I need a small parallel delta robot arm for the bench, for sorting and placing light parts. It will hang platform-down in a guarded frame in our workshop, which is indoors, dry and at room temperature. We'll build one this year. It has to carry 0.5 kg, tool and part together, anywhere in a space 200 mm across and 150 mm high. A normal job is a 200 mm crossing with a 50 mm lift at each end, there and back every 3 seconds, for an hour or two at a stretch. I'd like it to return to a spot within 0.5 mm.

Everything that moves must stay inside a 700 mm circle and 800 mm of height. Keep it under 5 kg, so that one person can lift it into the frame. The frame's brackets aren't made yet, so tell me where you want them. The cabinet gives 12 V DC, with 340 W for the drives at their rated load, and its cables must unplug at the robot. The robot must know its position at switch-on without a homing run, and the platform mustn't drop when the power goes. Our tools have a 44 mm body that passes down through the platform and a 70 mm flange that stays on top. The flange has four M3 screws and one 3 mm pin, all on a 60 mm circle.

We have the usual job-shop kit: lathes, mills, saws, a sheet laser and press brake, welding, printers and a spring coiler. Outside we can get castings, mouldings, plating, circuit boards, cut tube and catalogue parts.

# The design

**1. What the job asks of each arm**

The moving load is 0.5 kg of tool and part, about 0.29 kg of platform and 0.1 kg for half of the rods: 0.89 kg, or 8.7 N. The normal job has two crossings and four strokes. At 0.6 s and 0.3 s each, that is 2.4 s of the 3 s allowed. The worst load is an arm driven into an obstacle at full motor torque.

**2. Four limbs, not three**

Three limbs at 120° would also work. Each arm would then hold 8.7 / 3 × 0.166 = 0.48 N m; with four it is 0.36 N m. I choose four because the base plates then meet at right angles, with plain square ends. Any three arm angles also predict the fourth, which gives the controller a check on its sensors. The price is that the fourth drive is redundant: unequal rods or badly set zeros make the motors strain against each other.

**3. Arm and rod lengths**

- Shoulders lie 129 mm from the centre and wrists 52 mm. Arms are 166 mm long and rods 438 mm.
- At work the arms run from -20° to +76°, positive toward the platform. With the platform 100 mm off centre, the near arm's lower limit puts the wrists 360 mm below the shoulders, and the far arm's upper limit 541 mm. That gives 181 mm of height.
- A 130 mm arm would give only 129 mm there, which misses the 150 mm.

**4. A base that keeps its full height at the centre**

Two long plates slotted into each other would each be cut to half height at the middle, which leaves an eighth of the bending stiffness. Instead, four equal nylon plates, 10 mm thick and 65 mm high, form a pinwheel, each butted to the side of the last. Two M5 screws pull each joint together and two 4 mm dowels square it. The plates are offset 6 mm, so that each 10 mm arm runs in a plane through the centre with 1 mm to spare. The frame's brackets go at the four tips, on M5 threads 180 mm out and 14 mm from the shoulder axes toward the platform, on the motors' side with spacers 9 mm in diameter, which clear the lug washers.

**5. A drive that holds without current**

A stepper with a planetary gearbox can be back-driven, so each arm would need a brake as well. A 12 V car window-lift gearmotor weighs about 0.5 kg and has a single-start worm, 73:1.

- Its own rotor is the main inertia: ½ × 0.165 kg × 0.012² × 73² = 0.063 kg m² at the arm.
- A 60 mm stroke, a little more than the job's, turns the arm about 20° in 0.3 s, at 15.5 rad/s², which takes 1.0 N m. Off centre, I estimate that the near arm holds up to twice its even share of the weight. With that and the inertia of links and load I allow 2 N m. The motor is rated at 3 N m for a quarter of the time and stalls at 10.
- Peak speed is about 135°/s, against 480°/s free.
- The output has no outer bearing. The arm's mid-plane is 28 mm ahead of the front bush, and the bushes are 15.6 mm apart, so the front bush carries 2.8 times a force on the arm.

**6. Reading the arm, not the motor**

The gearbox has a rubber cushion, so a sensor on the motor would miss its wind-up. A ring magnet therefore turns with each arm, inside a circuit board fixed to the gear cover. Two opposite chips read it, and their mean cancels the shaft's side play. At 14 bits a step is 360 / 16384 = 0.022°, or 0.06 mm at the elbow. The arm turns far less than one revolution, so no homing is needed.

An aluminium core joins pinion, arm and magnet, so that the centre screw clamps metal only. A 55 mm acetal drum shields the sensor.

**7. Joints kept closed by springs**

Plain rod ends have clearance, which would reach the tool. I use 11 mm nylon balls in open half-sphere cups, held in by springs across each pair of rods.

- Each spring gives 2.5 + 0.856 × 5.36 = 7.1 N. Two serve each end of a pair, so a ball gets 14 N, or an estimated 11.7 N once the rods bow.
- A stalled motor puts 10 / 0.166 = 60 N on an elbow, square to the arm. That is 30 N a rod, or up to about 45 N where the rods slant most to the arm. At 100 mm off centre, 30 × 100 / 438 = 6.8 N pulls a ball outward. The most slanted rods sway little sideways, so my estimate for the worst attitude is 9.7 N.
- The rods are 7 × 5 mm carbon tube. They buckle at π² × 70 000 × 87 / 438² = 310 N.

**8. Platform and tool**

Two dowels stop each T-block from turning on its stud. If it could turn, its rods would no longer keep the platform level. The 13 mm PVC platform is clamped between a ring hub with a 45 mm bore, which clears the 44 mm tool body, and a collar that takes the tool's flange.

**9. Wiring**

Two 1.5 mm² leads run from each motor to an 8-pole, 23 A socket at the middle of the cross, on the side away from the platform. Four sensor cables run to a 12-pole M12 socket beside it. One printed box holds both sockets and clamps every cable to the plates. Nothing runs along the arms.

**10. Making one robot**

For a single robot, moulds are out.

- Milled from sheet: base plates (nylon); arms, platform and sensor holders (PVC).
- Turned: lug washers, drums, crossbars. Turned, then milled: hub cores, rod plugs, balls, T-blocks, ring hub, collar.
- Laser-cut and curled aluminium: spring clips. Coiled: springs. Printed in PA12: socket box.
- Made outside: sensor boards, and carbon tubes cut to 450 mm and cross-drilled in one jig at a pitch of 438 ±0.05 mm.
- Bought: gearmotors, magnets, connectors, screws, dowels and pins.

**11. Assembly and service**

1. Join the plates in pairs, then the pairs. Add the wired socket box.
2. Glue holder and sensor board to each gear cover. Screw on the gearmotors and plug them in.
3. Pin the clips to the rods and glue in the plugs. Fit the balls while the glue is wet, and tighten them in a length jig.
4. Build each arm with its crossbar and hub. Hook up the springs, spread the rods, and bring in T-block and arm.
5. Push each hub on its pinion and fit the centre screw.
6. Fit ring hub and collar to the platform, then bolt it to the T-blocks.
7. Store the sensors' zeros with the arms level.

A limb comes off with one centre screw and one nut. For bench work the arms can be jogged to -27°, where the robot stands on its elbows.

**12. Check against the brief**

- 0.5 kg: met on torque, about 2 N m against the short-time rating of 3.
- Space 200 × 150 mm: met, 181 mm high at the edge. Speed must taper over the last 20° before each arm limit.
- 3 s cycle: 2.4 s of motion. The speed taper makes it longer only within a few degrees of an arm's limit. The motors' rating, 3 N m for a quarter of the time, equals 1.5 N m rms; the job's rms torque has to be worked out, and heating over two hours tested.
- Return within 0.5 mm: to be tested; under load a ball can shift by up to 0.06 mm in its cup.
- 700 mm circle: met, 615 mm over the arm tips.
- 800 mm height: met without the tool, 713 mm from the highest elbow to the ring hub at full reach. That leaves 87 mm for tool and part below the ring hub. Please tell me their length; if it is more, the arms' upper limit must come down.
- 5 kg: met by estimate, under 4 kg.
- 12 V, 340 W: met at rated load, 4 × 85 W. A stalled motor draws about 20 A, so the drives must limit current.
- No homing: met.
- No drop: the worm's lead angle is about 5°, so it should hold; to be tested with vibration.
- Tool: met, 45 mm bore for the 44 mm body, and a 70 mm collar with four M3 threads and a 3 mm pin hole on a 60 mm circle. The pin sits midway between two screws; please confirm.
- Unplugging cables: met, at two sockets.

Weak spots: there are no hard stops, so the limits rest on the controller; the base plates need stops before release. A crash at the edge of the reach, beyond the working space, can unseat a ball. The rotor's momentum, which the 9.7 N leaves out, might do so within that space too. Stronger springs are needed, sized for both. The ball joints have no seals.

design.py (build123d, millimetres) builds the pieces and their assembly, and ends with product, the parts list, where each made piece names the folder of its shop programs. Its other words: bodies: what moves as one, the first standing still; joins: how the copies of a body hold; joints: a tree, each at 0 in the pose drawn; after: joints that move first; loops: pins that close a linkage; couples: gears, screws, belts and cables; springs: their two ends; cables: drawn only; order: each copy with the way it comes from, and how far; show: about six seconds of the product at work; stands: false if it is held, hung or bolted down; mounted: what a wall, door or bench holds; carries: the load of its use; yearly: how many are made in a year; spec: the ratings, loads, sizes and flows of such a product; turn: leaves its place by turning; drives: what moves each axis; tools: tool points with their payload; unit: two parts of one bought reducer or screw. Part 1 of 2:

FILE: design.py
"""A four-limb parallel robot on car window-lift gearmotors, standing platform up."""
import math
from itertools import pairwise

from build123d import *


# ---- Axes and links
LIMBS = 4
SHOULDER_R = 129  # centre to each shoulder axis
ARM_LENGTH = 166  # shoulder to elbow
ROD_LENGTH = 438  # elbow to wrist
WRIST_R = 52  # platform centre to each wrist
ARM_ANGLE = -27  # as it stands; 0 is level, positive toward the platform
ARM_LOWEST, ARM_HIGHEST = -27, 76  # the lowest is only jogged to, at 10 degrees a second, to stand the robot on its elbows; their springs meet the arms at -28.5
WORK_LOWEST, SLOW_ZONE = -20, 20  # at work an arm's speed falls evenly to nothing over the zone before this limit and the highest
ARM_PARK = WORK_LOWEST + SLOW_ZONE  # cycles start and end here; a shorted motor stops from full speed in 24 degrees, so no stop runs below -25
RATED_TORQUE, STALL_TORQUE, FREE_SPEED, PAYLOAD = 3, 10, 480, 0.5  # N m (rated for a quarter of the time), degrees a second and kg

# ---- Base plates: four equal ones in a pinwheel, each butted to the side of the last
PLATE_T, PLATE_H, PLATE_REACH = 10, 65, 190
PLATE_CORNER_R, PLATE_EDGE = 55, 0.5
TOE_RISE = 4  # the lower edge stands higher outside the notch
NOTCH_R = 28.5
ARM_GAP = 1
HANG_THREAD, HANG_AT = 5, (180, 14)  # tapped, since the arm sweeps the side where a nut would be; a hanger's 9 mm spacer clears the lug washer
LEAD_HOLE, LEAD_AT = 5, (47, 56)
CROSS_SCREW_HEIGHTS, CROSS_SCREW_L = (10, 55), 20
CROSS_TAP_DEPTH, CROSS_DRILL_DEPTH = 12, 14.5
CROSS_DOWEL_HEIGHTS = (19, 46)  # two blind dowels square each butt joint
SEAT_DEPTH, SEAT_PLAY = 1.5, 0.3  # round seats, in the plate and in the lug washer, for lugs that are moulded to +-0.1
SLOT_PLAY, SLOT_TRAVEL = 0.1, 1.4  # the washer floats along the lugs' pitch, which scatters by 0.2 and swells by 0.4 in the plate
BRACKET_T, BRACKET_SCREW_L, BRACKET_TAP_DEPTH, BRACKET_DRILL_DEPTH = 4, 10, 7.5, 9.5  # M3 in the lower edge, for the socket box

# ---- Threads: clearance hole, tapping drill, pitch
CLEAR = {2.5: 2.9, 3: 3.4, 4: 4.5, 5: 5.5}
TAP_DRILL = {2.5: 2.05, 3: 2.5, 4: 3.3, 5: 4.2}
PITCH = {2.5: 0.45, 3: 0.5, 4: 0.7, 5: 0.8}
EDGE = 0.3  # lead-in and edge break

# ---- Gearmotor: x outward, y up, z from the plate's face; the origin is on the output axis
MOTOR_TILT = -3
LUG_X, LUG_Y, LUG_D, LUG_TOP, LUG_SCREW_L = 37, 18.5, 13, 15.5, 25
LUG_BORE = 5  # leaves the outer lug 0.5 of float each way round its screw
SPARE_LUG_AT = (8, -50)
WASHER_D, WASHER_T = 16, 3
CASE_FRONT, CASE_BACK, COVER_T, COVER_D, DRUM_D, RIM_TOP = 9.5, 28, 1.5, 61, 59, 17
RIB_T, RIB_TOP, BOSS_D, BOSS_TOP, BOSS_ROUND = 1.2, 31, 12, 33, 1.6
WORM_Y, WORM_Z = -26, 20.5
FLANGE_X, FLANGE_T, BRUSH_BOX_X = -63, 1.5, -51
EAR_Y, EAR_Z, EAR_D = 24, 10, 9
CAN_SCREWS = ((1, -1), (1, 1), (-1, 1))  # the ears that carry one
CAN_D, CAN_FLATS, CAN_WALL, CAN_END, DOME_D, DOME_END = 40, 30, 1.5, -115, 25, -124
CAN_CORNER_R, DOME_RING_R, DOME_RING_DEPTH = 4, (5.5, 8), 0.8
BOX_END, BOX_BOTTOM, TUNNEL_END = 6, -55, 31
SOCKET_X, SOCKET_W, SOCKET_TOP, SOCKET_BOTTOM = -42, 16, -32, -64
NECK_TOP, BOX_TOP, NECK_D, NECK_L, TUNNEL_D = -3, -38, 21, 20, 15
TUNNEL_OUTLINE = ((13, -50), (17, -39), (17, -20))
NOSE_WEB, NOSE_WEB_T = ((13, -44), (TUNNEL_END - 1, -33), (TUNNEL_END - 1, WORM_Y), (13, WORM_Y)), 3
NECK_WEB, NECK_WEB_T = ((BRUSH_BOX_X + 3, NECK_TOP), (-28, NECK_TOP), (-28, 7)), 8
WEB_FROM, WEB_TO, GUSSET_SPAN = 27, 39, 10.8
RIB_FOOT, RING_RIBS, RING_RIB_H = CASE_BACK - 3, (DRUM_D / 2 - 0.3, 21, 13), 0.6  # radii
SPOKE_RIBS = ((2, 28.5), (42, 28.5), (68, 20.5), (90, 28.5), (112, 20.5), (138, 28.5), (250, 28.5), (270, 28.5), (292, 28.5), (318, 28.5),
              (22, 12.5), (158, 12.5), (340, 12.5))  # angle, reach
SPOKE_FALL = 7  # degrees, from the boss to the rim
FAN_RIBS = ((178, 50), (190, 51), (207, 38), (218, 43), (232, 35))  # angle, reach
LONG_RIBS = ((-15, -51, -31), (-28, -36, 18), (-33, -36, 24), (-37.5, -36, 14))  # y, from x, to x
CROSS_RIBS = (((-12, -33), 7.5, 7, 9), ((-40, -17), 6.5, 3, 19))  # middle, pitch, count, length
RUNGS_AT, RUNG_PITCH, RUNG_ROWS, RUNG_L, RUNG_H = (0, -12), (11, 3.5), 3, 5, 1.5  # two short ladders under the boss
PIPS, PIP_D, DIMPLE_D, DIMPLE_DEPTH, SOCKET_DIMPLES = ((-40, -29), (8, -42)), 7.6, 3.4, 1.5, (-55, -60)
BOX_WINDOWS, BOX_WINDOW_DEPTH = (((-57, -15), (6, 7)), ((-57, -48), (5, 3))), 1  # middle, size
BACK_POCKETS, BACK_POCKET_FLOOR = (((-49, -12), (3.5, 4.5)), ((-43.2, -12), (5, 4.5)), ((-36.8, -12), (5, 4.5))), 17  # middle, size
FRONT_POCKETS, FRONT_POCKET_DEPTH = (((-31, -38), 5.2, 4, (4, 3)), ((-37, -28), 9, 2, (7.5, 5))), 3  # middle, pitch, count, size
MOUTH_Y, MOUTH_W, MOUTH_DEPTH, MOUTH_KEY = -56, 12, 7, 2.5  # the motor's own socket opens toward the arm; one corner keys it
BLADE_W, BLADE_T, BLADE_PITCH, BLADE_SUNK, STRIP_Y = 2.8, 0.8, 5.6, 1, (-38, -43)  # its two terminals are moulded in
MOTOR_PLUG_HEAD, MOTOR_PLUG_PLAY, CONTACT, CONTACT_SUNK = 6, 0.3, (2.4, 3.8, 9.5), 2.5
LATCH_W, LATCH_T, LATCH_GAP, LATCH_ROOT, BARB_H, BARB_L = 5, 1, 1, 1.5, 0.6, 3  # on the motor plug and the power socket
RATIO = 73  # single-start worm
WHEEL_D, WHEEL_W, WORM_D, WORM_L = 44.8, 10, 7, 28
SHAFT_D, OUTPUT_D, BUSH_WALL, BUSH_L, RUN_PLAY = 6, 10, 1.5, 4, 0.04
ARMATURE_BUSH_X = (-121, -35, 17)
STACK_D, STACK_X, STACK_L, STACK_SLOTS = 24, -104, 32, 10
COMMUTATOR_D, BRUSH_X, TERMINAL_Z, TERMINAL_HALF, LEAF_END = 10, -56, 9, 14, 2.4
CUT_OUT, CUT_OUT_AT = (8, 4, 4), -14.5
CLAWS, POCKET_R, POCKET_DEPTH = 3, (8, 18), 7
PINION_ROOT_D, PINION_TEETH, PINION_TOOTH_D, PINION_L, PINION_TAP_DEPTH = 15, 8, 4, 8, 11  # as on the unit that is bought

# ---- Absolute angle sensor: a ring magnet in the hub, inside a board that is centred on the gear cover; x toward the robot's centre, z toward the arm
RING_D, RING_BORE, RING_W = 30, 22, 6  # magnetised across
SENSOR_R = 18.5  # two opposite chips, whose mean cancels the shaft's side play; the field there turns between 50 and 180 mT, and they need 40
DIE_H = 0.5  # above the board; the dies lie in the magnet's mid-plane, where the shaft's end float changes no reading
BOND_LINE = 0.1  # glue under the holder, and again under the board
BOARD_T, BOARD_R, BOARD_BORE, TAIL_X, TAIL_Y, TAIL_R = 1, 27.5, 31.6, 38, (-19, -7), 2.5
HOLDER_FLOOR, HOLDER_WALL, HOLDER_R, SKIRT_H = 1.8, 1.5, 3.5, 1.3
HOLDER_PLAY, SKIRT_GAP = 0.2, 0.3  # round the cover's rim and the board's; at the skirt's ends, which the housing's neck clocks
HEADER_AT, HEADER, HEADER_PLUG = (33, -13), (4.3, 8.3, 4), (3, 6.3, 7.3)  # JST GH, four poles

# ---- Base connectors, under the middle of the cross and between the motors
SOCKET_BOX_W, SOCKET_BOX_H, SOCKET_BOX_WALL, SOCKET_BOX_R, PRINT_PLAY = 40, 40, 2, 4, 0.2
BOX_SCREW_X, BOX_EAR_W, BOX_EAR_END, GROOVE_SPAN = 26, 13, 31, 7.4  # each ear is the saddle that clamps a pair of leads to a plate's edge
SADDLE_X, SADDLE_W, SADDLE_T = 12, 7, 5  # inner saddles for the sensor cables
PINCH, PINCH_W, LEAD_PINCH_X, CABLE_PINCH_X = 0.4, 1, (22, 29), 14  # ribs that press into the insulation
M12_X, POWER_X = -8, 10.5
POWER, POWER_FRONT, POWER_FLANGE = (14, 28, 28), 12, (32, 1.5)  # Molex Mega-Fit panel housing, two rows of four
POWER_PITCH, POWER_CAVITY, POWER_KEY, POWER_WING_L, POWER_CATCH = 5.7, 4.6, 1.2, 11, (1.5, 4, 3)
POWER_PIN_D, POWER_CRIMP_D, POWER_CRIMP_L, POWER_SUNK = 1.8, 2.8, 9, 3
M12_MATE, M12_THREAD, M12_TAIL, M12_FLANGE_D, M12_FLANGE_T = 12, 16, 15, 20, 4  # IEC 61076-2-101, A coded
M12_INSERT_D, M12_DEEP, M12_PIN_D, M12_CUP_L, M12_PINS = 8.4, 9, 0.76, 4, ((3.15, 9, 110), (1.2, 3, 90))  # radius, count, first angle
M12_NUT_AF, M12_NUT_T = 19, 3

# ---- Hub and upper arm
RIM_GAP = 1  # from the drum's rim to the board: room for both glue lines and the shaft's end float and tilt
HUB_D, HUB_GAP, SPLINE_PLAY = 55, HOLDER_FLOOR + BOARD_T + RIM_GAP, 0.04
PINION_GAP = 1.5  # from the gear cover to the pinion, and to the core's nose
HUB_BORE, HUB_PRESS, LIP_D, LIP_T, LIP_PLAY = 50, 0.08, 46, 2, 0.2  # the drum's lip is shut in between core and arm
CORE_D, PILOT_D, PILOT_L, FIT_PLAY = 28, 7.5, 5.5, 0.04
DOWEL_D, DOWEL_L, DOWEL_ROOM, DOWEL_ANGLE = 4, 12, 0.5, 225  # half in each piece; one keys the arm to the hub's core
DOWEL_PRESS = 0.02  # the core's hole is open toward the sensor, so it is reamed under size for its m6 dowel
HUB_SCREWS, HUB_PCD, HUB_SCREW_L, CENTRE_SCREW_L = 4, 39, 16, 25
ARM_T, ARM_ROOT_R, ARM_TIP_R, ARM_TIP_FLAT = 10, 28, 12.5, 4
ARM_WINDOWS = ((46, 38), (86, 32), (121, 25), (147, 18))  # distance from the shoulder, diameter
LOCK_SCREW_L, LOCK_HEAD_D, LOCK_HEAD_H = 12, 5.5, 3

# ---- Ball joints and rods
BALL_D, BALL_FLAT, BALL_SPAN = 11, 5, 42  # flat and saddle: from the ball's centre; span: between a pair's centres
BALL_NECK_D, SADDLE_DEPTH = 6, 1.2
BALL_SCREW_L = 16
CUP_PLAY, CUP_RELIEF_D, CUP_RELIEF_DEPTH = 0.12, 4, 7.5  # the play allows for the nylon's swelling
BAR_D, BAR_L = 13, BALL_SPAN  # each cup is a full half sphere, so that a load across the bar doesn't wedge its ball out
ROD_D, ROD_BORE, ROD_OVERHANG = 7, 5, 7
ROD_MATCH = 0.05  # each way, on the balls' pitch, so that the parallelograms keep the platform level
ROD_SCREW_HOLE = 2.5  # fitted to the ball's screw, which so locates the ball along the rod
PLUG_L, PLUG_HEAD, PLUG_SLOT, GLUE_GAP = 14, 1, (1, 0.6), 0.2

# ---- Spring clips
CLIP_T, CLIP_W, CLIP_FROM_BALL = 1, 28, 45
CLIP_EYE_R, CLIP_BEND_R, CLIP_BEND, CLIP_CURL = 3.7, 1, 60, 270
CLIP_EAR_X, CLIP_EAR_R, CLIP_THROAT = 15.5, 2.5, 11  # from the rod's axis
CLIP_HOLE, CLIP_HOLE_X = 1.6, 13  # behind the ear's centre, toward the line of the rod's balls, so that a swaying pair stretches its springs less
PIN_D, PIN_L, PIN_HOLE = 2, 12, 2.1
SPRING_WIRE, SPRING_D, SPRING_COILS = 0.6, 4.5, 26
SPRING_TENSION = 2.5  # N of initial tension, wound into the close coils
HOOK_L, HOOK_GAP = 5.6, 1.1  # each hook reaches from the last coil over the clip's ear

# ---- Leads
LEAD_D = 2.2  # 1.5 mm2 thin-wall motor wire
SENSOR_CABLE_D = 3  # two twisted pairs of 0.08 mm2

# ---- Platform
BLOCK_SQUARE, BLOCK_L, BARREL_D = 16, 18, 14
BLOCK_R, BLOCK_TAPER = 12.5, 3  # the turned cones that round the square's corners
STEM_D, STEM_TOP = 14, 10
STUD_L, STUD_TAP_DEPTH, STUD_DRILL_DEPTH = 28, 11.5, 14
BLOCK_DOWEL_D, BLOCK_DOWEL_L, BLOCK_DOWEL_SPAN = 2, 10, 9.6  # two keep each T-block parallel to its crossbar
PLATFORM_T, PLATFORM_SIDE, PLATFORM_D = 13, 98, 122
RING_HUB_D, RING_HUB_H, RING_HUB_BORE, COLLAR_H = 70, 17, 45, 10
RING_MOUTH_D, RING_MOUTH_DEPTH = 46, 6
SPIGOT_D, SPIGOT_PLAY, SPIGOT_L = 50, 0.1, 22  # centres platform and collar
RING_PCD, RING_SCREWS, RING_SCREW_L, RING_HEAD_D, RING_HEAD_DEPTH = 60, 4, 25, 6, 4.5  # M3, up through collar and platform
RING_TAP_DEPTH, RING_DRILL_DEPTH = 8, 10
KEY_D, KEY_L = 3, 24  # one dowel through the platform clocks ring hub and collar
TOOL_SCREWS, TOOL_PIN_D = 4, 3  # a tool passes through the ring hub and hangs by its flange on the collar: M3 screws, and a pin toward limb 1


def sin(degrees):
    return math.sin(math.radians(degrees))


def cos(degrees):
    return math.cos(math.radians(degrees))


# ---- Worked out from the sizes
PLATE_OFFSET = ARM_T / 2 + ARM_GAP  # puts each arm in a plane through the centre
CROSS_SCREW_X = PLATE_OFFSET + PLATE_T / 2
LUG_HOLES = [(SHOULDER_R + s * LUG_X * cos(MOTOR_TILT) - LUG_Y * sin(MOTOR_TILT), s * LUG_X * sin(MOTOR_TILT) + LUG_Y * cos(MOTOR_TILT)) for s in (-1, 1)]
SEAT_D, SLOT_W = LUG_D + SEAT_PLAY, LUG_D + SLOT_PLAY
ARM_TO_COVER = ARM_GAP + PLATE_T + CASE_FRONT
HUB_L, CORE_L = ARM_TO_COVER - HUB_GAP, ARM_TO_COVER - PINION_GAP
RING_SEAT = ARM_TO_COVER - (HOLDER_FLOOR + BOARD_T + 2 * BOND_LINE + DIE_H) - RING_W / 2
HUB_SCREW_SEAT = HUB_SCREW_L - ARM_T  # the core's flange; the screws end flush with the arm's face
DOWEL_AT = (HUB_PCD / 2 * cos(DOWEL_ANGLE), HUB_PCD / 2 * sin(DOWEL_ANGLE))
PINION_NOSE = CASE_FRONT - PINION_GAP - PINION_L
SKIRT_BORE, HOLDER_TOP = COVER_D + HOLDER_PLAY, HOLDER_FLOOR + BOARD_T
SKIRT_ENDS = (-TUNNEL_OUTLINE[-1][0] - SKIRT_GAP, NECK_TOP + SKIRT_GAP)
BLADE_X = (SOCKET_X + BLADE_PITCH / 2, SOCKET_X - BLADE_PITCH / 2)  # feed, return
STRIP_Z = (WORM_Z + LEAF_END + CUT_OUT[1], WORM_Z - LEAF_END - BLADE_T)  # on the cut-out, and under the other brush's leaf
CONTACT_Z = CASE_FRONT - MOTOR_PLUG_HEAD + CONTACT_SUNK
POWER_BACK, BOX_INSIDE = POWER_FRONT - POWER[2], SOCKET_BOX_W - 2 * SOCKET_BOX_WALL
BLOCK_DOWELS = (-BLOCK_DOWEL_SPAN / 2, BLOCK_DOWEL_SPAN / 2)
TOOL_HOLES = [(RING_PCD / 2 * cos(a), RING_PCD / 2 * sin(a)) for a in range(180 // TOOL_SCREWS, 360, 360 // TOOL_SCREWS)]
RING_HOLES = [(RING_PCD / 2 * cos(a), RING_PCD / 2 * sin(a)) for a in (360 / RING_SCREWS * (n + 0.25) for n in range(RING_SCREWS))]
TOOL_PIN_AT, KEY_AT, KEY_OUT = (RING_PCD / 2, 0), (-RING_PCD / 2, 0), (KEY_L - PLATFORM_T) / 2
PIN_SHIFT = PIN_L / 2 - CLIP_EYE_R - CLIP_T  # flush at one end
ROD_OFFSET = BALL_SPAN / 2 + BALL_FLAT + ROD_D / 2
CLIP_PLACES = (CLIP_FROM_BALL, ROD_LENGTH - CLIP_FROM_BALL)
CLIP_HOLE_Z = CLIP_W / 2 - CLIP_EAR_R
CLIP_STRAIGHT = ((CLIP_EYE_R + CLIP_T / 2) * cos(CLIP_BEND) - (CLIP_BEND_R + CLIP_T / 2) * (1 - cos(CLIP_BEND))) / sin(CLIP_BEND)
CLIP_CREASE = (CLIP_EYE_R + CLIP_BEND_R + CLIP_T) * sin(CLIP_BEND) + CLIP_STRAIGHT * cos(CLIP_BEND)
HOOK_R = (SPRING_D - SPRING_WIRE) / 2
HOOK_SPAN = 2 * (ROD_OFFSET - CLIP_HOLE_X - CLIP_HOLE / 2 - math.sqrt((HOOK_R - SPRING_WIRE / 2) ** 2 - (CLIP_T / 2) ** 2))
SPRING_L = HOOK_SPAN + SPRING_D
SPRING_FREE = (SPRING_COILS + 1) * SPRING_WIRE + 2 * HOOK_L  # wound close; its initial tension and its stretch keep the balls seated
ELBOW_R = SHOULDER_R + ARM_LENGTH * cos(ARM_ANGLE)
ELBOW_Z = (ARM_TIP_R + LOCK_HEAD_H) * cos(ARM_ANGLE) - (LOCK_HEAD_D / 2 - EDGE) * sin(ARM_ANGLE)  # it stands on the heads of the lower lock screws
SHOULDER_Z = ELBOW_Z - ARM_LENGTH * sin(ARM_ANGLE)
ROD_LEAN = math.degrees(math.asin((ELBOW_R - WRIST_R) / ROD_LENGTH))
WRIST_Z = ELBOW_Z + ROD_LENGTH * cos(ROD_LEAN)
PLATFORM_Z = WRIST_Z + STEM_TOP
PARK_RISE = SHOULDER_Z + ARM_LENGTH * sin(ARM_PARK) + math.sqrt(ROD_LENGTH**2 - (SHOULDER_R + ARM_LENGTH * cos(ARM_PARK) - WRIST_R) ** 2) - WRIST_Z

BOTTOM = (Align.CENTER, Align.CENTER, Align.MIN)
TOP = (Align.CENTER, Align.CENTER, Align.MAX)


def across_worm(x):
    """A plane square to the armature, with its origin on the armature's axis."""
    return Plane(origin=(x, WORM_Y, WORM_Z), x_dir=(0, 1, 0), z_dir=(1, 0, 0))


def rim_edges(part, diameter):
    return [e for e in part.edges().filter_by(GeomType.CIRCLE) if abs(2 * e.radius - diameter) < 1e-4]


def drilled(plane, d, drill_depth, tap_depth):
    """A blind tapped hole that runs from the plane's origin against its normal."""
    core = TAP_DRILL[d] / 2
    with BuildPart(mode=Mode.PRIVATE) as hole:
        with BuildSketch(Plane(plane.origin, plane.x_dir, -plane.y_dir)):
            Polygon((0, 0), (0, -drill_depth - 0.6 * core), (core, -drill_depth), (core, -tap_depth), (d / 2, -tap_depth), (d / 2, 0), align=None)
        revolve(axis=Axis(plane.origin, plane.z_dir))
    return hole.part


# ======== Made pieces
def plate_outline():
    with BuildSketch(mode=Mode.PRIVATE) as outline:
        Polygon((-PLATE_OFFSET, 0), (SHOULDER_R, 0), (SHOULDER_R, TOE_RISE), (PLATE_REACH, TOE_RISE), (PLATE_REACH, PLATE_H), (-PLATE_OFFSET, PLATE_H), align=None)
        fillet(outline.vertices().group_by(Axis.X)[-1].sort_by(Axis.Y)[-1], PLATE_CORNER_R)
        with Locations((SHOULDER_R, 0)):
            Circle(NOTCH_R, mode=Mode.SUBTRACT)
    return outline.sketch


def slot_outline():
    """The lug washer's seat: close across the lugs' pitch, where the torque bears, and free along it."""
    with BuildSketch(mode=Mode.PRIVATE) as outline:
        with Locations(LUG_HOLES[1]):
            SlotCenterToCenter(SLOT_TRAVEL, SLOT_W, rotation=MOTOR_TILT)
    return outline.sketch


def make_base_plate():
    """x outward from the robot's centre, y up from the shoulder axis, z from the arm's side to the motor's."""
    with BuildPart() as plate:
        extrude(plate_outline(), PLATE_T)
        chamfer([e for face in plate.faces().filter_by(Axis.Z) for e in face.edges()], PLATE_EDGE)
        with Locations(HANG_AT):
            Hole(HANG_THREAD / 2)
        with Locations(LEAD_AT):
            Hole(LEAD_HOLE / 2)
        with Locations(*LUG_HOLES):
            Hole(4 / 2)
        with BuildSketch(Plane.XY.offset(PLATE_T)):
            add(slot_outline())
            with Locations(LUG_HOLES[0]):
                Circle(SEAT_D / 2)
        extrude(amount=-SEAT_DEPTH, mode=Mode.SUBTRACT)
        chamfer(plate.edges(Select.LAST).group_by(Axis.Z)[-1], EDGE)
        with Locations(*[(CROSS_SCREW_X, y) for y in CROSS_SCREW_HEIGHTS]):
            Hole(CLEAR[5] / 2)
        for y in CROSS_SCREW_HEIGHTS:
            add(drilled(Plane((-PLATE_OFFSET, y, PLATE_T / 2), (0, 1, 0), (-1, 0, 0)), 5, CROSS_DRILL_DEPTH, CROSS_TAP_DEPTH), mode=Mode.SUBTRACT)
        for y in CROSS_DOWEL_HEIGHTS:
            with Locations((CROSS_SCREW_X, y)):
                Cylinder(DOWEL_D / 2, DOWEL_L / 2 + DOWEL_ROOM, align=BOTTOM, mode=Mode.SUBTRACT)
            with Locations(Plane.YZ.offset(DOWEL_L / 2 + DOWEL_ROOM - PLATE_OFFSET) * Pos(y, PLATE_T / 2)):
                Cylinder(DOWEL_D / 2, DOWEL_L, align=TOP, mode=Mode.SUBTRACT)
                Cone(DOWEL_D / 2, 0, 0.3 * DOWEL_D, align=BOTTOM, mode=Mode.SUBTRACT)
        add(drilled(Plane((BOX_SCREW_X, 0, PLATE_T / 2), (1, 0, 0), (0, -1, 0)), 3, BRACKET_DRILL_DEPTH, BRACKET_TAP_DEPTH), mode=Mode.SUBTRACT)
    return plate.part


def make_lug_washer():
    """Its spigot sits in the plate's slot, and its cup takes the gearmotor's outer lug."""
    with BuildPart() as washer:
        Cylinder(WASHER_D / 2, WASHER_T, align=BOTTOM)
        Cylinder(LUG_D / 2, SEAT_DEPTH, align=TOP)
        with Locations((0, 0, WASHER_T)):
            Hole(SEAT_D / 2, SEAT_DEPTH)
        chamfer([*washer.edges().filter_by(GeomType.CIRCLE).group_by(Axis.Z)[-1], washer.edges().sort_by(Axis.Z)[0]], EDGE)
        Hole(LUG_BORE / 2)
    return washer.part


def pinion_outline(play=0):
    with BuildSketch(mode=Mode.PRIVATE) as outline:
        Circle((PINION_ROOT_D + play) / 2)
        with PolarLocations(PINION_ROOT_D / 2, PINION_TEETH):
            Circle((PINION_TOOTH_D + play) / 2)
    return outline.sketch


def make_hub():
    """The red drum, pressed over the core, which shields the angle sensor; z = 0 is the face that the arm lies on."""
    with BuildPart() as hub:
        Cylinder(HUB_D / 2, HUB_L, align=BOTTOM)
        with Locations((0, 0, HUB_L)):
            CounterBoreHole((LIP_D + LIP_PLAY) / 2, HUB_BORE / 2, HUB_L - LIP_T)
        chamfer(rim_edges(hub, HUB_D) + [ShapeList(rim_edges(hub, HUB_BORE)).sort_by(Axis.Z)[-1]], EDGE)
    return hub.part


def make_hub_core():
    """Carries the arm on the pinion, so that the centre screw clamps metal only, and the ring magnet on its nose"""
    with BuildPart() as core:
        Cylinder((PILOT_D - FIT_PLAY) / 2, PILOT_L, align=TOP)
        Cylinder(LIP_D / 2, LIP_T, align=BOTTOM)
        with Locations((0, 0, LIP_T)):
            Cylinder((HUB_BORE + HUB_PRESS) / 2, HUB_SCREW_SEAT - LIP_T, align=BOTTOM)
        Cylinder(CORE_D / 2, RING_SEAT, align=BOTTOM)
        Cylinder((RING_BORE - GLUE_GAP) / 2, CORE_L, align=BOTTOM)
        chamfer([core.edges().sort_by(Axis.Z)[n] for n in (0, -1)], EDGE)
        chamfer(ShapeList(rim_edges(core, HUB_BORE + HUB_PRESS)).sort_by(Axis.Z)[0], 2 * EDGE)
        Hole(CLEAR[4] / 2)
        with BuildSketch(Plane.XY.offset(CORE_L)):  # socket for the gearmotor's pinion
            add(pinion_outline(SPLINE_PLAY))
        extrude(amount=-PINION_L, mode=Mode.SUBTRACT)
        with PolarLocations(HUB_PCD / 2, HUB_SCREWS):
            Hole(CLEAR[4] / 2)
        with Locations(DOWEL_AT):
            Hole((DOWEL_D - DOWEL_PRESS) / 2)
    return core.part


def arm_outline():
    corner = ARM_LENGTH - ARM_TIP_FLAT
    touch = math.degrees(math.atan2(ARM_TIP_R, corner) + math.acos(ARM_ROOT_R / math.hypot(corner, ARM_TIP_R)))
    x, y = ARM_ROOT_R * cos(touch), ARM_ROOT_R * sin(touch)
    with BuildSketch(mode=Mode.PRIVATE) as outline:
        with BuildLine():
            Polyline((x, -y), (corner, -ARM_TIP_R), (ARM_LENGTH, -ARM_TIP_R))
            ThreePointArc((ARM_LENGTH, -ARM_TIP_R), (ARM_LENGTH + ARM_TIP_R, 0), (ARM_LENGTH, ARM_TIP_R))
            Polyline((ARM_LENGTH, ARM_TIP_R), (corner, ARM_TIP_R), (x, y))
            ThreePointArc((x, y), (-ARM_ROOT_R, 0), (x, -y))
        make_face()
    return outline.sketch


def make_upper_arm():
    """x from the shoulder to the elbow, z from the outer face to the hub."""
    with BuildPart() as arm:
        extrude(arm_outline(), ARM_T)
        for x, d in ARM_WINDOWS:
            with Locations((x, 0)):
                Hole(d / 2)
        Hole(PILOT_D / 2)
        with Locations((ARM_LENGTH, 0)):
            Hole(BAR_D / 2)
        with Locations((*DOWEL_AT, ARM_T)):
            Hole(DOWEL_D / 2, DOWEL_L / 2 + DOWEL_ROOM)
        chamfer([e for d in (PILOT_D, BAR_D, DOWEL_D) for e in rim_edges(arm, d) if e.center().Z > ARM_T / 2], EDGE)
        with PolarLocations(HUB_PCD / 2, HUB_SCREWS):
            Hole(4 / 2)
        with Locations(Plane.XZ * Pos(ARM_LENGTH, ARM_T / 2)):
            Hole(CLEAR[3] / 2)
    return arm.part


def cup():
    """The room of one ball seat, with its grease pocket, in the upper end of a bar along z."""
    with BuildPart(mode=Mode.PRIVATE) as room:
        with Locations((0, 0, BALL_SPAN / 2)):
            Sphere(BALL_D / 2)
        with Locations((0, 0, BAR_L / 2)):
            Cylinder(CUP_RELIEF_D / 2, CUP_RELIEF_DEPTH, align=TOP)
        with Locations((0, 0, BAR_L / 2 - CUP_RELIEF_DEPTH)):
            Cone(0, CUP_RELIEF_D / 2, 0.3 * CUP_RELIEF_D, align=TOP)
    return room.part


def make_crossbar():
    with BuildPart() as bar:
        Cylinder((BAR_D - FIT_PLAY) / 2, BAR_L)
        chamfer(bar.edges().filter_by(GeomType.CIRCLE), EDGE)
        with Locations(Rot(0, 0, 0), Rot(180, 0, 0)):
            add(cup(), mode=Mode.SUBTRACT)
        with Locations(Plane.XZ):
            Hole(3 / 2)
    return bar.part


def make_rod():
    """Carbon tube 7 x 5; z = 0 is level with the elbow's ball."""
    with BuildPart() as rod:
        with BuildSketch(Plane.XY.offset(PLUG_HEAD - ROD_OVERHANG)):
            Circle(ROD_D / 2)
            Circle(ROD_BORE / 2, mode=Mode.SUBTRACT)
        extrude(amount=ROD_LENGTH + 2 * (ROD_OVERHANG - PLUG_HEAD))
        with Locations(*[Plane.YZ * Pos(0, z) for z in (0, ROD_LENGTH)]):
            Hole(ROD_SCREW_HOLE / 2)
        with Locations(*[Plane.XZ * Pos(0, z) for z in CLIP_PLACES]):
            Hole(PIN_D / 2)
    return rod.part


def make_rod_plug():
    """Keeps the ball's screw from crushing the tube; its head stops on the tube's end, and the slot lies along its hole"""
    with BuildPart() as plug:
        with Locations((0, 0, ROD_OVERHANG)):
            Cylinder((ROD_BORE - GLUE_GAP) / 2, PLUG_L, align=TOP)
            Cylinder(ROD_D / 2, PLUG_HEAD, align=TOP)
        chamfer([plug.edges().sort_by(Axis.Z)[n] for n in (0, -1)], EDGE)
        with Locations((0, 0, ROD_OVERHANG)):
            Box(2 * ROD_D, *PLUG_SLOT, align=TOP, mode=Mode.SUBTRACT)
        with Locations(Plane.YZ):
            Hole(CLEAR[2.5] / 2)
    return plug.part


def make_ball():
    """The saddle in its neck, at +z, lies on the rod, which runs along x, and keeps the ball from rocking and turning."""
    with BuildPart() as ball:
        Sphere((BALL_D - CUP_PLAY) / 2)
        Box(2 * BALL_D, 2 * BALL_D, 2 * BALL_FLAT, mode=Mode.INTERSECT)
        Cylinder(BALL_NECK_D / 2, BALL_FLAT + SADDLE_DEPTH, align=BOTTOM)
        with Locations(Plane.YZ * Pos(0, BALL_FLAT + ROD_D / 2)):
            Hole(ROD_D / 2)
        Hole(2.5 / 2)
    return ball.part


def clip_outline(back):
    """The wing with its two ears and the round throat between them, from x = back."""
    reach = CLIP_EAR_X - CLIP_THROAT
    throat_r = (reach**2 + CLIP_HOLE_Z**2 - CLIP_EAR_R**2) / (2 * (reach + CLIP_EAR_R))
    share = throat_r / (throat_r + CLIP_EAR_R)
    x, y = CLIP_THROAT + throat_r + (reach - throat_r) * share, CLIP_HOLE_Z * share
    with BuildSketch(mode=Mode.PRIVATE) as outline:
        with BuildLine():
            Polyline((CLIP_EAR_X, CLIP_W / 2), (back, CLIP_W / 2), (back, -CLIP_W / 2), (CLIP_EAR_X, -CLIP_W / 2))
            for s in (-1, 1):
                ThreePointArc((CLIP_EAR_X, s * CLIP_W / 2), (CLIP_EAR_X + CLIP_EAR_R, s * CLIP_HOLE_Z), (x, s * y))
            ThreePointArc((x, -y), (CLIP_THROAT, 0), (x, y))
        make_face()
    return outline.sketch


def make_clip():
    """z along the rod, x toward the other rod of the pair; the eye rises to +y."""
    eye, bend = CLIP_EYE_R + CLIP_T / 2, CLIP_BEND_R + CLIP_T / 2
    with BuildPart() as clip:
        with BuildSketch():
            with BuildLine():
                crease = CenterArc((CLIP_CREASE, bend), bend, -90, -CLIP_BEND)
                curl = CenterArc((0, 0), eye, 90 - CLIP_BEND, CLIP_CURL)
                Line(crease @ 1, curl @ 0)
            trace(line_width=CLIP_T)
        extrude(amount=CLIP_W / 2, both=True)
        with BuildSketch(Plane.XZ):
            add(clip_outline(CLIP_CREASE))
            with Locations(*[(CLIP_HOLE_X, s * CLIP_HOLE_Z) for s in (-1, 1)]):
                Circle(CLIP_HOLE / 2, mode=Mode.SUBTRACT)
        extrude(amount=CLIP_T / 2, both=True)
        with Locations(Plane.XZ):
            Hole(PIN_HOLE / 2)
    return clip.part


def make_spring():
    """Extension spring at its fitted length: the coils as a plain tube, and a long open hook at each end."""
    coils, bend, tip = SPRING_L - 2 * HOOK_L, SPRING_D / 2, HOOK_L - HOOK_GAP
    with BuildPart() as spring:
        with BuildLine(Plane.XZ):
            Line((HOOK_R, tip), (HOOK_R, bend))
            CenterArc((0, bend), HOOK_R, 0, -180)
            Line((-HOOK_R, bend), (-HOOK_R, HOOK_L - HOOK_R))
            CenterArc((0, HOOK_L - HOOK_R), HOOK_R, 180, -90)
        with BuildSketch(Plane.XY.offset(tip)):
            with Locations((HOOK_R, 0)):
                Circle(SPRING_WIRE / 2)
        sweep()
        with Locations((0, 0, HOOK_L)):
            Box(2 * HOOK_R, SPRING_WIRE * 0.8, SPRING_WIRE, align=BOTTOM)
        mirror(about=Plane.XY.offset(SPRING_L / 2))
        with BuildSketch(Plane.XY.offset(SPRING_L / 2)):
            Circle(SPRING_D / 2)
            Circle(SPRING_D / 2 - SPRING_WIRE, mode=Mode.SUBTRACT)
        extrude(amount=coils / 2, both=True)
    return spring.part


def make_t_block():
    """The barrels lie along z, and the stem points to +y."""
    half = BLOCK_SQUARE / 2
    with BuildPart() as block:
        with BuildSketch(Plane.XZ):
            Polygon((0, 0), (BLOCK_R, 0), (BLOCK_R, BLOCK_L / 2 - BLOCK_TAPER), (half, BLOCK_L / 2), (BARREL_D / 2, BLOCK_L / 2), (BARREL_D / 2, BAR_L / 2 - EDGE), (BARREL_D / 2 - EDGE, BAR_L / 2), (0, BAR_L / 2), align=None)
            mirror(about=Plane.XZ)
        revolve(axis=Axis.Z)
        Box(BLOCK_SQUARE, BLOCK_SQUARE, 2 * BAR_L, mode=Mode.INTERSECT)
        with BuildSketch(Plane.ZX.offset(half / 2)):
            Circle(STEM_D / 2)
        extrude(amount=STEM_TOP - half / 2)
        with Locations(Rot(0, 0, 0), Rot(180, 0, 0)):
            add(cup(), mode=Mode.SUBTRACT)
        add(drilled(Plane.ZX.offset(STEM_TOP), 5, STUD_DRILL_DEPTH, STUD_TAP_DEPTH), mode=Mode.SUBTRACT)
        with Locations(*[Plane.ZX.offset(STEM_TOP) * Pos(z, 0) for z in BLOCK_DOWELS]):
            Hole(BLOCK_DOWEL_D / 2, BLOCK_DOWEL_L / 2)
    return block.part


def platform_outline():
    with BuildSketch(mode=Mode.PRIVATE) as outline:
        Rectangle(PLATFORM_SIDE, PLATFORM_SIDE, rotation=45)
        Circle(PLATFORM_D / 2, mode=Mode.INTERSECT)
    return outline.sketch


def make_platform():
    with BuildPart() as platform:
        extrude(platform_outline(), PLATFORM_T)
        Hole(SPIGOT_D / 2)
        with Locations(KEY_AT):
            Hole(KEY_D / 2)
        chamfer(ShapeList(rim_edges(platform, SPIGOT_D)).sort_by(Axis.Z)[-1], 2 * EDGE)
        chamfer(ShapeList(rim_edges(platform, KEY_D)).sort_by(Axis.Z)[-1], EDGE)
        with Locations(*RING_HOLES):
            Hole(CLEAR[3] / 2)
        with PolarLocations(WRIST_R, LIMBS):
            Hole(CLEAR[5] / 2)
            with Locations(*[(0, y) for y in BLOCK_DOWELS]):
                Cylinder(BLOCK_DOWEL_D / 2, BLOCK_DOWEL_L / 2 + DOWEL_ROOM, align=BOTTOM, mode=Mode.SUBTRACT)
    return platform.part


def make_ring_hub():
    """The tool's seat; z = 0 lies on the platform."""
    with BuildPart() as ring:
        Cylinder(RING_HUB_D / 2, RING_HUB_H, align=BOTTOM)
        Cylinder((SPIGOT_D - SPIGOT_PLAY) / 2, SPIGOT_L, align=TOP)
        chamfer(ring.edges().sort_by(Axis.Z)[0], 2 * EDGE)
        with Locations((0, 0, RING_HUB_H)):
            CounterBoreHole(RING_HUB_BORE / 2, RING_MOUTH_D / 2, RING_MOUTH_DEPTH)
        chamfer([*ring.edges().filter_by(GeomType.CIRCLE).group_by(Axis.Z)[-1], ShapeList(rim_edges(ring, RING_HUB_BORE)).sort_by(Axis.Z)[0]], EDGE)
        for at in RING_HOLES:
            add(drilled(Plane((*at, 0), (1, 0, 0), (0, 0, -1)), 3, RING_DRILL_DEPTH, RING_TAP_DEPTH), mode=Mode.SUBTRACT)
        with Locations(KEY_AT):
            Cylinder(KEY_D / 2, KEY_OUT + 2 * DOWEL_ROOM, align=BOTTOM, mode=Mode.SUBTRACT)
        chamfer(ShapeList(rim_edges(ring, KEY_D)).sort_by_distance((*KEY_AT, 0))[0], EDGE)
    return ring.part


def make_collar():
    """Centred by the ring hub's spigot and clocked by the platform's dowel; its free face, z = 0, takes the tool's flange."""
    with BuildPart() as collar:
        Cylinder(RING_HUB_D / 2, COLLAR_H, align=BOTTOM)
        Hole(SPIGOT_D / 2)
        chamfer(collar.edges().filter_by(GeomType.CIRCLE), EDGE)
        with Locations(KEY_AT):
            Hole(KEY_D / 2)
        with Locations(TOOL_PIN_AT):
            Hole(TOOL_PIN_D / 2)
        chamfer(collar.edges(Select.LAST).sort_by(Axis.Z)[0], EDGE)
        with Locations(*[Pos(*at) * Rot(180, 0, 0) for at in RING_HOLES]):
            CounterBoreHole(CLEAR[3] / 2, RING_HEAD_D / 2, RING_HEAD_DEPTH)
        with Locations(*TOOL_HOLES):
            Hole(3 / 2)
    return collar.part


def disc_with_tail(radius, grown, corner):
    """A disc with the board's tail, which is wider by grown all round."""
    low, high = TAIL_Y[0] - grown, TAIL_Y[1] + grown
    with BuildSketch(mode=Mode.PRIVATE) as outline:
        Circle(radius)
        with Locations((0, low)):
            Rectangle(TAIL_X + grown, high - low, align=(Align.MIN, Align.MIN))
        fillet([v for v in outline.vertices() if any(abs(v.Y - y) < 1e-6 for y in (low, high))], corner)
    return outline.sketch


def board_outline():
    with BuildSketch(mode=Mode.PRIVATE) as outline:
        add(disc_with_tail(BOARD_R, 0, TAIL_R))
        Circle(BOARD_BORE / 2, mode=Mode.SUBTRACT)
    return outline.sketch


def pocket_outline():
    return disc_with_tail(BOARD_R + HOLDER_PLAY / 2, HOLDER_PLAY / 2, TAIL_R + HOLDER_PLAY / 2)


def holder_outline():
    return disc_with_tail(SKIRT_BORE / 2 + HOLDER_WALL, HOLDER_PLAY / 2 + HOLDER_WALL, HOLDER_R)


def make_sensor_board():
    """Reads the arm's own angle, absolutely and in steps of 0.06 at the elbow, so that no homing is needed"""
    with BuildPart() as board:
        extrude(board_outline(), BOARD_T)
    return board.part


def make_sensor_holder():
    """Glued flat on the gear cover, z = 0, with its skirt round the cover's rim; the board is glued in its pocket"""
    with BuildPart() as holder:
        extrude(holder_outline(), HOLDER_TOP)
        with BuildSketch():  # skirt, open where the housing's neck passes
            add(holder_outline())
            Circle(SKIRT_BORE / 2, mode=Mode.SUBTRACT)
            with Locations(SKIRT_ENDS):
                Rectangle(2 * COVER_D, COVER_D, align=(Align.MIN, Align.MAX), mode=Mode.SUBTRACT)
        extrude(amount=-SKIRT_H)
        chamfer([e for e in rim_edges(holder, SKIRT_BORE) if e.center().Z < -SKIRT_H / 2], EDGE)
        with BuildSketch(Plane.XY.offset(HOLDER_FLOOR)):
            add(pocket_outline())
        extrude(amount=BOARD_T, mode=Mode.SUBTRACT)
        chamfer(holder.faces().sort_by(Axis.Z)[-1].inner_wires()[0].edges(), EDGE)
        Hole(BOARD_BORE / 2)
    return holder.part

def make_socket_box():
    """Holds both base connectors, and clamps all leads and sensor cables to the plates; z = 0 lies on their lower edges"""
    floor = SOCKET_BOX_WALL - SOCKET_BOX_H
    grooves = [(s * GROOVE_SPAN / 2 - CROSS_SCREW_X, LEAD_D, LEAD_PINCH_X, BOX_INSIDE / 2) for s in (-1, 1)] + [(0, SENSOR_CABLE_D, [CABLE_PINCH_X], SADDLE_X)]
    with BuildPart() as box:
        with BuildSketch():
            RectangleRounded(SOCKET_BOX_W, SOCKET_BOX_W, SOCKET_BOX_R)
        extrude(amount=-SOCKET_BOX_H)
        with BuildSketch():
            RectangleRounded(BOX_INSIDE, BOX_INSIDE, SOCKET_BOX_R - SOCKET_BOX_WALL)
        extrude(amount=floor, mode=Mode.SUBTRACT)
        for limb in PolarLocations(0, LIMBS).locations:
            with BuildSketch(Plane(limb)):  # ear
                with Locations((BOX_INSIDE / 2, -CROSS_SCREW_X)):
                    Rectangle(BOX_EAR_END - BOX_INSIDE / 2, BOX_EAR_W, align=(Align.MIN, Align.CENTER))
                with Locations((BOX_SCREW_X, -CROSS_SCREW_X)):
                    Circle(CLEAR[3] / 2, mode=Mode.SUBTRACT)
            extrude(amount=-BRACKET_T)
            with Locations(limb * Pos(SADDLE_X, 0)):
                Box(BOX_INSIDE / 2 - SADDLE_X, SADDLE_W, SADDLE_T, align=(Align.MIN, Align.CENTER, Align.MAX))
            for y, d, ribs, start in grooves:
                with Locations(limb * Pos(start - SOCKET_BOX_WALL, y)):
                    Box(BOX_EAR_END, d + PRINT_PLAY, d, align=(Align.MIN, Align.CENTER, Align.MAX), mode=Mode.SUBTRACT)
                with Locations(*[limb * Pos(x, y, -d) for x in ribs]):
                    Box(PINCH_W, d + PRINT_PLAY, PINCH, align=BOTTOM)
        with BuildSketch(Plane.XY.offset(floor) * Pos(M12_X, 0)):  # keeps the M12's nut from turning
            RegularPolygon(M12_NUT_AF / 2 + PRINT_PLAY + SOCKET_BOX_WALL / 2, 6, major_radius=False, rotation=30)
            RegularPolygon(M12_NUT_AF / 2 + PRINT_PLAY, 6, major_radius=False, rotation=30, mode=Mode.SUBTRACT)
        extrude(amount=M12_NUT_T)
        with BuildSketch(Plane.XY.offset(floor)):
            with Locations((M12_X, 0)):
                Circle(M12_THREAD / 2 + PRINT_PLAY)
            with Locations((POWER_X, 0)):
                Rectangle(POWER[0] + 2 * PRINT_PLAY, POWER[1] + 2 * PRINT_PLAY)
        extrude(amount=-SOCKET_BOX_WALL, mode=Mode.SUBTRACT)
        chamfer(box.faces().sort_by(Axis.Z)[0].edges(), EDGE)
    return box.part


# ======== The bought gearmotor, part by part
def flange_outline():
    with BuildSketch(mode=Mode.PRIVATE) as outline:
        Rectangle(CAN_D + 4, CAN_FLATS + 1)
        with GridLocations(0, 2 * EAR_Z, 1, 2):
            SlotCenterToCenter(2 * EAR_Y, EAR_D)
        with Locations((-EAR_Y, 0)):
            Rectangle(EAR_D, 2 * EAR_Z)
    return outline.sketch


def spokes():
    """The ribs on the drum's back, which fall from the boss to the rim."""
    high = RIB_TOP + 0.5 - RIB_FOOT
    with BuildPart(mode=Mode.PRIVATE) as ribs:
        with BuildSketch(Plane.XY.offset(RIB_FOOT)):
            for angle, length in SPOKE_RIBS:
                with PolarLocations(length / 2, 1, angle):
                    Rectangle(length, RIB_T)
        extrude(amount=high)
        with Locations((0, 0, RIB_FOOT)):
            Cone(high * cos(SPOKE_FALL) / sin(SPOKE_FALL) + BOSS_D / 4, BOSS_D / 4, high, align=BOTTOM, mode=Mode.INTERSECT)
    return ribs.part


def mouth_outline(play=0):
    """The motor's socket, with its key."""
    with BuildSketch(mode=Mode.PRIVATE) as outline:
        with Locations((SOCKET_X, MOUTH_Y)):
            Rectangle(MOUTH_W - play, MOUTH_W - play)
        chamfer(outline.vertices().group_by(Axis.Y)[-1].sort_by(Axis.X)[-1], MOUTH_KEY)
    return outline.sketch


def terminal(pole):
    """A strip from the brush box to the motor's socket, where it turns down as a blade."""
    with BuildPart(mode=Mode.PRIVATE) as strip:
        with BuildSketch(Plane.XY.offset(STRIP_Z[pole])):
            for (x0, y0), (x1, y1) in pairwise([(BRUSH_X, STRIP_Y[0]), (BRUSH_X, STRIP_Y[1]), (BLADE_X[pole], STRIP_Y[1]), (BLADE_X[pole], MOUTH_Y)]):
                with Locations(((x0 + x1) / 2, (y0 + y1) / 2)):
                    Rectangle(x1 - x0 + BLADE_W, y0 - y1 + BLADE_W)
        extrude(amount=BLADE_T)
        with Locations((BLADE_X[pole], MOUTH_Y, STRIP_Z[pole])):
            Box(BLADE_T, BLADE_W, STRIP_Z[pole] - CASE_FRONT - BLADE_SUNK, align=TOP)
    return strip.part


def make_feed_terminal():
    """Ends on the cut-out, which lies on one brush's leaf"""
    return terminal(0)


def make_return_terminal():
    """Ends on the other brush's leaf"""
    return terminal(1)


def make_gear_housing():
    inside = CASE_FRONT + COVER_T
    with BuildPart() as case:
        with BuildSketch(Plane.XY.offset(inside)):  # wheel drum
            Circle(DRUM_D / 2)
        extrude(amount=CASE_BACK - inside)
        with Locations((0, 0, inside)):
            Cylinder(COVER_D / 2, RIM_TOP - inside, align=BOTTOM)
        with BuildSketch(Plane.XY.offset(CASE_FRONT)):  # neck, worm tunnel and module box
            Polygon((BRUSH_BOX_X, NECK_TOP), (BRUSH_BOX_X, BOX_BOTTOM), (BOX_END, BOX_BOTTOM), *TUNNEL_OUTLINE, (0, NECK_TOP), align=None)
        extrude(amount=CASE_BACK - 2 - CASE_FRONT)
        with BuildSketch(across_worm(BRUSH_BOX_X)):
            Circle(NECK_D / 2)
        extrude(amount=NECK_L)
        with BuildSketch(across_worm(BRUSH_BOX_X)):
            Circle(TUNNEL_D / 2)
        extrude(amount=TUNNEL_END - BRUSH_BOX_X)
        fillet(ShapeList(rim_edges(case, TUNNEL_D)).sort_by(Axis.X)[-1], 1)
        with BuildSketch(Plane.XY.offset(WORM_Z)):  # webs under the worm's nose and on the neck
            Polygon(*NOSE_WEB, align=None)
        extrude(amount=NOSE_WEB_T / 2, both=True)
        with BuildSketch(Plane.XY.offset(inside)):
            Polygon(*NECK_WEB, align=None)
        extrude(amount=NECK_WEB_T)
        with BuildSketch(Plane.XY.offset(CASE_FRONT)):
            Polygon((BRUSH_BOX_X, BOX_TOP), (BRUSH_BOX_X, BOX_BOTTOM), (BOX_END, BOX_BOTTOM), (BOX_END, BOX_TOP), align=None)
        extrude(amount=RIB_TOP - 1 - CASE_FRONT)
        with BuildSketch(Plane.XY.offset(CASE_FRONT)):  # shroud of the motor's socket
            with Locations((SOCKET_X, (SOCKET_BOTTOM + SOCKET_TOP) / 2)):
                Rectangle(SOCKET_W, SOCKET_TOP - SOCKET_BOTTOM)
        extrude(amount=RIB_TOP + 1 - CASE_FRONT)
        with BuildSketch(across_worm(FLANGE_X)):  # brush box
            add(flange_outline())
        extrude(amount=BRUSH_BOX_X - FLANGE_X)

        lugs = [((-LUG_X, LUG_Y), -SEAT_DEPTH), ((LUG_X, LUG_Y), WASHER_T - SEAT_DEPTH), (SPARE_LUG_AT, -SEAT_DEPTH)]
        for at, foot in lugs:
            with Locations((*at, foot)):
                Cylinder(LUG_D / 2, LUG_TOP - foot, align=BOTTOM)
        chamfer([e for e in rim_edges(case, LUG_D) if e.center().Z < WASHER_T], EDGE)
        for s in (-1, 1):  # a web and two gussets from each lug to the drum
            angle = math.degrees(math.atan2(LUG_Y, s * LUG_X))
            radial = Plane((0, 0, 0), (cos(angle), sin(angle), 0), (sin(angle), -cos(angle), 0))
            with Locations(radial * Pos(WEB_FROM, inside)):
                Box(WEB_TO - WEB_FROM, LUG_TOP - inside - 0.5, LUG_D - 2, align=(Align.MIN, Align.MIN, Align.CENTER))
            with BuildSketch(radial.offset(GUSSET_SPAN / 2), radial.offset(-GUSSET_SPAN / 2)):
                Polygon((WEB_FROM, inside), (WEB_TO, inside), (WEB_TO, LUG_TOP), (DRUM_D / 2 - 1, CASE_BACK - 2), (WEB_FROM, CASE_BACK - 2), align=None)
            extrude(amount=RIB_T / 2, both=True)

        with BuildSketch(Plane.XY.offset(RIB_FOOT)):  # rings on the drum's back
            for r in RING_RIBS:
                Circle(r)
                Circle(r - RIB_T, mode=Mode.SUBTRACT)
        extrude(amount=CASE_BACK + RING_RIB_H - RIB_FOOT)
        add(spokes())
        with BuildSketch(Plane.XY.offset(RIB_FOOT)):  # the fan toward the motor, and the grids on neck and tunnel
            for angle, length in FAN_RIBS:
                with PolarLocations(length / 2, 1, angle):
                    Rectangle(length, RIB_T)
            for y, x0, x1 in LONG_RIBS:
                with Locations(((x0 + x1) / 2, y)):
                    Rectangle(x1 - x0, RIB_T)
            for middle, pitch, count, length in CROSS_RIBS:
                with Locations(middle), GridLocations(pitch, 0, count, 1):
                    Rectangle(RIB_T, length)
        extrude(amount=RIB_TOP - RIB_FOOT)
        with Locations((0, 0, RIB_FOOT)):
            Cylinder(BOSS_D / 2, BOSS_TOP - RIB_FOOT, align=BOTTOM)
        fillet(ShapeList(rim_edges(case, BOSS_D)).sort_by(Axis.Z)[-1], BOSS_ROUND)
        with Locations((*RUNGS_AT, CASE_BACK)), GridLocations(*RUNG_PITCH, 2, RUNG_ROWS):
            Box(RUNG_L, RIB_T, RUNG_H, align=BOTTOM)
        with Locations(*[(*at, RIB_FOOT) for at in PIPS]):
            Cylinder(PIP_D / 2, BOSS_TOP - RIB_FOOT, align=BOTTOM)
        with Locations(*[(*at, BOSS_TOP) for at in PIPS], *[(SOCKET_X, y, RIB_TOP + 1) for y in SOCKET_DIMPLES]):
            Cylinder(DIMPLE_D / 2, DIMPLE_DEPTH, align=TOP, mode=Mode.SUBTRACT)
        for middle, size in BOX_WINDOWS:
            with Locations((*middle, WORM_Z + (CAN_FLATS + 1) / 2)):
                Box(*size, BOX_WINDOW_DEPTH, align=TOP, mode=Mode.SUBTRACT)
        for middle, size in BACK_POCKETS:  # cored between the ribs of the neck's back
            with Locations((*middle, BACK_POCKET_FLOOR)):
                Box(*size, RIB_TOP, align=BOTTOM, mode=Mode.SUBTRACT)
        with BuildSketch(Plane.XY.offset(CASE_FRONT)):  # pockets between the ribs of the neck's front
            for middle, pitch, count, size in FRONT_POCKETS:
                with Locations(middle), GridLocations(pitch, 0, count, 1):
                    Rectangle(*size)
        extrude(amount=FRONT_POCKET_DEPTH, mode=Mode.SUBTRACT)

        # The rooms inside
        Cylinder(COVER_D / 2 + 0.1, inside, align=BOTTOM, mode=Mode.SUBTRACT)
        Cylinder(DRUM_D / 2 - 2.5, WORM_Z + WHEEL_W / 2 + 0.5, align=BOTTOM, mode=Mode.SUBTRACT)
        Cylinder(SHAFT_D / 2 + BUSH_WALL, WORM_Z + WHEEL_W / 2 + BUSH_L + 0.1, align=BOTTOM, mode=Mode.SUBTRACT)
        with Locations(across_worm(FLANGE_X)):
            Cylinder(SHAFT_D / 2 + BUSH_WALL, ARMATURE_BUSH_X[2] + BUSH_L + 1.1 - FLANGE_X, align=BOTTOM, mode=Mode.SUBTRACT)
            Box(2 * TERMINAL_HALF + 10, CAN_FLATS - 5, BRUSH_BOX_X - FLANGE_X - 2, align=BOTTOM, mode=Mode.SUBTRACT)
            with Locations(*[(a * EAR_Y, b * EAR_Z) for a, b in CAN_SCREWS]):
                Cylinder(3 / 2, 10, align=BOTTOM, mode=Mode.SUBTRACT)
        with BuildSketch(Plane.XY.offset(CASE_FRONT)):
            add(mouth_outline())
        extrude(amount=MOUTH_DEPTH, mode=Mode.SUBTRACT)
        with Locations((SOCKET_X, SOCKET_BOTTOM, CASE_FRONT + MOUTH_DEPTH)):  # window for the plug's latch
            Box(LATCH_W + 2 * MOTOR_PLUG_PLAY, MOUTH_W, BARB_L + MOTOR_PLUG_PLAY + 0.1, align=TOP, mode=Mode.SUBTRACT)
        add([terminal(0), terminal(1)], mode=Mode.SUBTRACT)
        with Locations(*[(*at, -SEAT_DEPTH) for at, _ in lugs]):
            Cylinder(LUG_BORE / 2, LUG_TOP + SEAT_DEPTH, align=BOTTOM, mode=Mode.SUBTRACT)
    return case.part


def make_gear_cover():
    with BuildPart() as cover:
        with Locations((0, 0, CASE_FRONT)):
            Cylinder(COVER_D / 2, COVER_T, align=BOTTOM)
            Cylinder(OUTPUT_D / 2 + 4, BUSH_L, align=BOTTOM)
            Hole(OUTPUT_D / 2 + BUSH_WALL)
    return cover.part


def make_motor_can():
    def shell(wall):
        r, dome = CAN_D / 2 - wall, SHAFT_D / 2 + BUSH_WALL if wall else DOME_D / 2
        with BuildPart(mode=Mode.PRIVATE) as body:
            with BuildSketch(Plane.XY.offset(WORM_Z)) as side:
                points = [(FLANGE_X, 0), (FLANGE_X, r), (CAN_END + wall + 4, r), (CAN_END + wall, r - 5), (CAN_END + wall, dome), (DOME_END + wall, dome), (DOME_END + wall, 0)]
                Polygon(*[(x, y + WORM_Y) for x, y in points], align=None)
                if not wall:
                    fillet([v for v in side.vertices() if v.X < CAN_END + 5 and v.Y > WORM_Y + 1 and (v.X < CAN_END - 1 or v.Y > WORM_Y + dome + 1)], 3)
            revolve(axis=Axis((0, WORM_Y, WORM_Z), (1, 0, 0)))
            with BuildSketch(across_worm(DOME_END)) as section:
                Circle(r)
                Rectangle(2 * CAN_D, CAN_FLATS - 2 * wall, mode=Mode.INTERSECT)
                fillet([v for v in section.vertices() if abs(v.Y) > 1], CAN_CORNER_R - wall)
            extrude(amount=FLANGE_X - DOME_END, mode=Mode.INTERSECT)
        return body.part

    with BuildPart() as can:
        add(shell(0))
        with BuildSketch(across_worm(FLANGE_X)):
            add(flange_outline())
            with Locations(*[(a * EAR_Y, b * EAR_Z) for a, b in CAN_SCREWS]):
                Circle(CLEAR[3] / 2, mode=Mode.SUBTRACT)
        extrude(amount=-FLANGE_T)
        add(shell(CAN_WALL), mode=Mode.SUBTRACT)
        with BuildSketch(across_worm(DOME_END)):  # ring pressed round the end bearing
            Circle(DOME_RING_R[1])
            Circle(DOME_RING_R[0], mode=Mode.SUBTRACT)
        extrude(amount=DOME_RING_DEPTH, mode=Mode.SUBTRACT)
    return can.part


def make_field_magnet():
    """Along z; it lies in the can's round side"""
    with BuildPart() as magnet:
        with BuildSketch():
            Circle(CAN_D / 2 - CAN_WALL)
            Circle(STACK_D / 2 + 0.5, mode=Mode.SUBTRACT)
            with Locations((5, 0)):
                Rectangle(CAN_D, CAN_FLATS - 2 * CAN_WALL - 2, align=(Align.MIN, Align.CENTER), mode=Mode.INTERSECT)
        extrude(amount=STACK_L)
    return magnet.part


def slots_outline():
    with BuildSketch(mode=Mode.PRIVATE) as slots:
        with PolarLocations(STACK_D / 2 - 4, STACK_SLOTS):
            SlotOverall(5, 2.8)
    return slots.sketch


def make_armature():
    """Shaft, lamination stack and worm; z is the gearmotor's x"""
    start, end = DOME_END + CAN_WALL + 0.1, ARMATURE_BUSH_X[2] + BUSH_L + 1
    with BuildPart() as armature:
        with Locations((0, 0, start)):
            Cylinder((SHAFT_D - RUN_PLAY) / 2, end - start, align=BOTTOM)
        Cylinder(WORM_D / 2, WORM_L)
        with BuildSketch(Plane.XY.offset(STACK_X)):
            Circle(STACK_D / 2)
            add(slots_outline(), mode=Mode.SUBTRACT)
        extrude(amount=STACK_L)
    return armature.part


def make_winding():
    """Coils, end turns and commutator"""
    with BuildPart() as winding:
        with BuildSketch(Plane.XY.offset(STACK_X)):
            add(slots_outline())
        extrude(amount=STACK_L)
        with Locations((0, 0, STACK_X - 3), (0, 0, STACK_X + STACK_L + 3)):
            Cylinder(STACK_D / 2 - 1, 6)
        with Locations((0, 0, STACK_X + STACK_L + 6)):
            Cylinder(COMMUTATOR_D / 2, BRUSH_X + 2.5 - STACK_X - STACK_L - 6, align=BOTTOM)
        Hole((SHAFT_D - RUN_PLAY) / 2, -DOME_END)
    return winding.part


def sleeve(outside, bore, length):
    with BuildPart(mode=Mode.PRIVATE) as ring:
        Cylinder(outside / 2, length, align=BOTTOM)
        Hole(bore / 2)
    return ring.part


def make_small_bush():
    return sleeve(SHAFT_D + 2 * BUSH_WALL, SHAFT_D, BUSH_L)


def make_output_bush():
    return sleeve(OUTPUT_D + 2 * BUSH_WALL, OUTPUT_D, BUSH_L - 1)


def make_output_seal():
    return sleeve(OUTPUT_D + 2 * BUSH_WALL, OUTPUT_D - RUN_PLAY, 1)


def make_brush_card():
    """Closes the brush box and carries the brushes; z is the gearmotor's x"""
    with BuildPart() as card:
        with Locations((0, 0, FLANGE_X)):
            Box(2 * TERMINAL_HALF + 10, CAN_FLATS - 5, BRUSH_X - 2 - FLANGE_X, align=BOTTOM)
        Hole(COMMUTATOR_D / 2 + 1)
    return card.part


def make_cut_out():
    """Bimetal breaker on the brush card, between the feed terminal and its brush's leaf"""
    with BuildPart() as cut_out:
        with Locations((CUT_OUT_AT, LEAF_END + CUT_OUT[1] / 2, BRUSH_X - 2)):
            Box(*CUT_OUT, align=BOTTOM)
    return cut_out.part


def make_brush():
    """Carbon block on the commutator"""
    with BuildPart() as brush:
        with Locations((0, 3, BRUSH_X)):
            Box(5, TERMINAL_Z - 3, 4, align=(Align.CENTER, Align.MIN, Align.CENTER))
        Hole(COMMUTATOR_D / 2 + 0.02, depth=-2 * BRUSH_X)
    return brush.part


def make_brush_leaf():
    """Bronze leaf that presses a brush and feeds it"""
    with BuildPart() as leaf:
        with BuildSketch(Plane.XY.offset(BRUSH_X)):
            half = [(3, TERMINAL_Z), (TERMINAL_HALF - 4, LEAF_END - 0.8), (TERMINAL_HALF, LEAF_END - 0.8), (TERMINAL_HALF, LEAF_END), (TERMINAL_HALF - 3.6, LEAF_END), (3.4, TERMINAL_Z + 0.8)]
            Polygon(*half, *[(-x, y) for x, y in reversed(half)], align=None)
        extrude(amount=2, both=True)
    return leaf.part
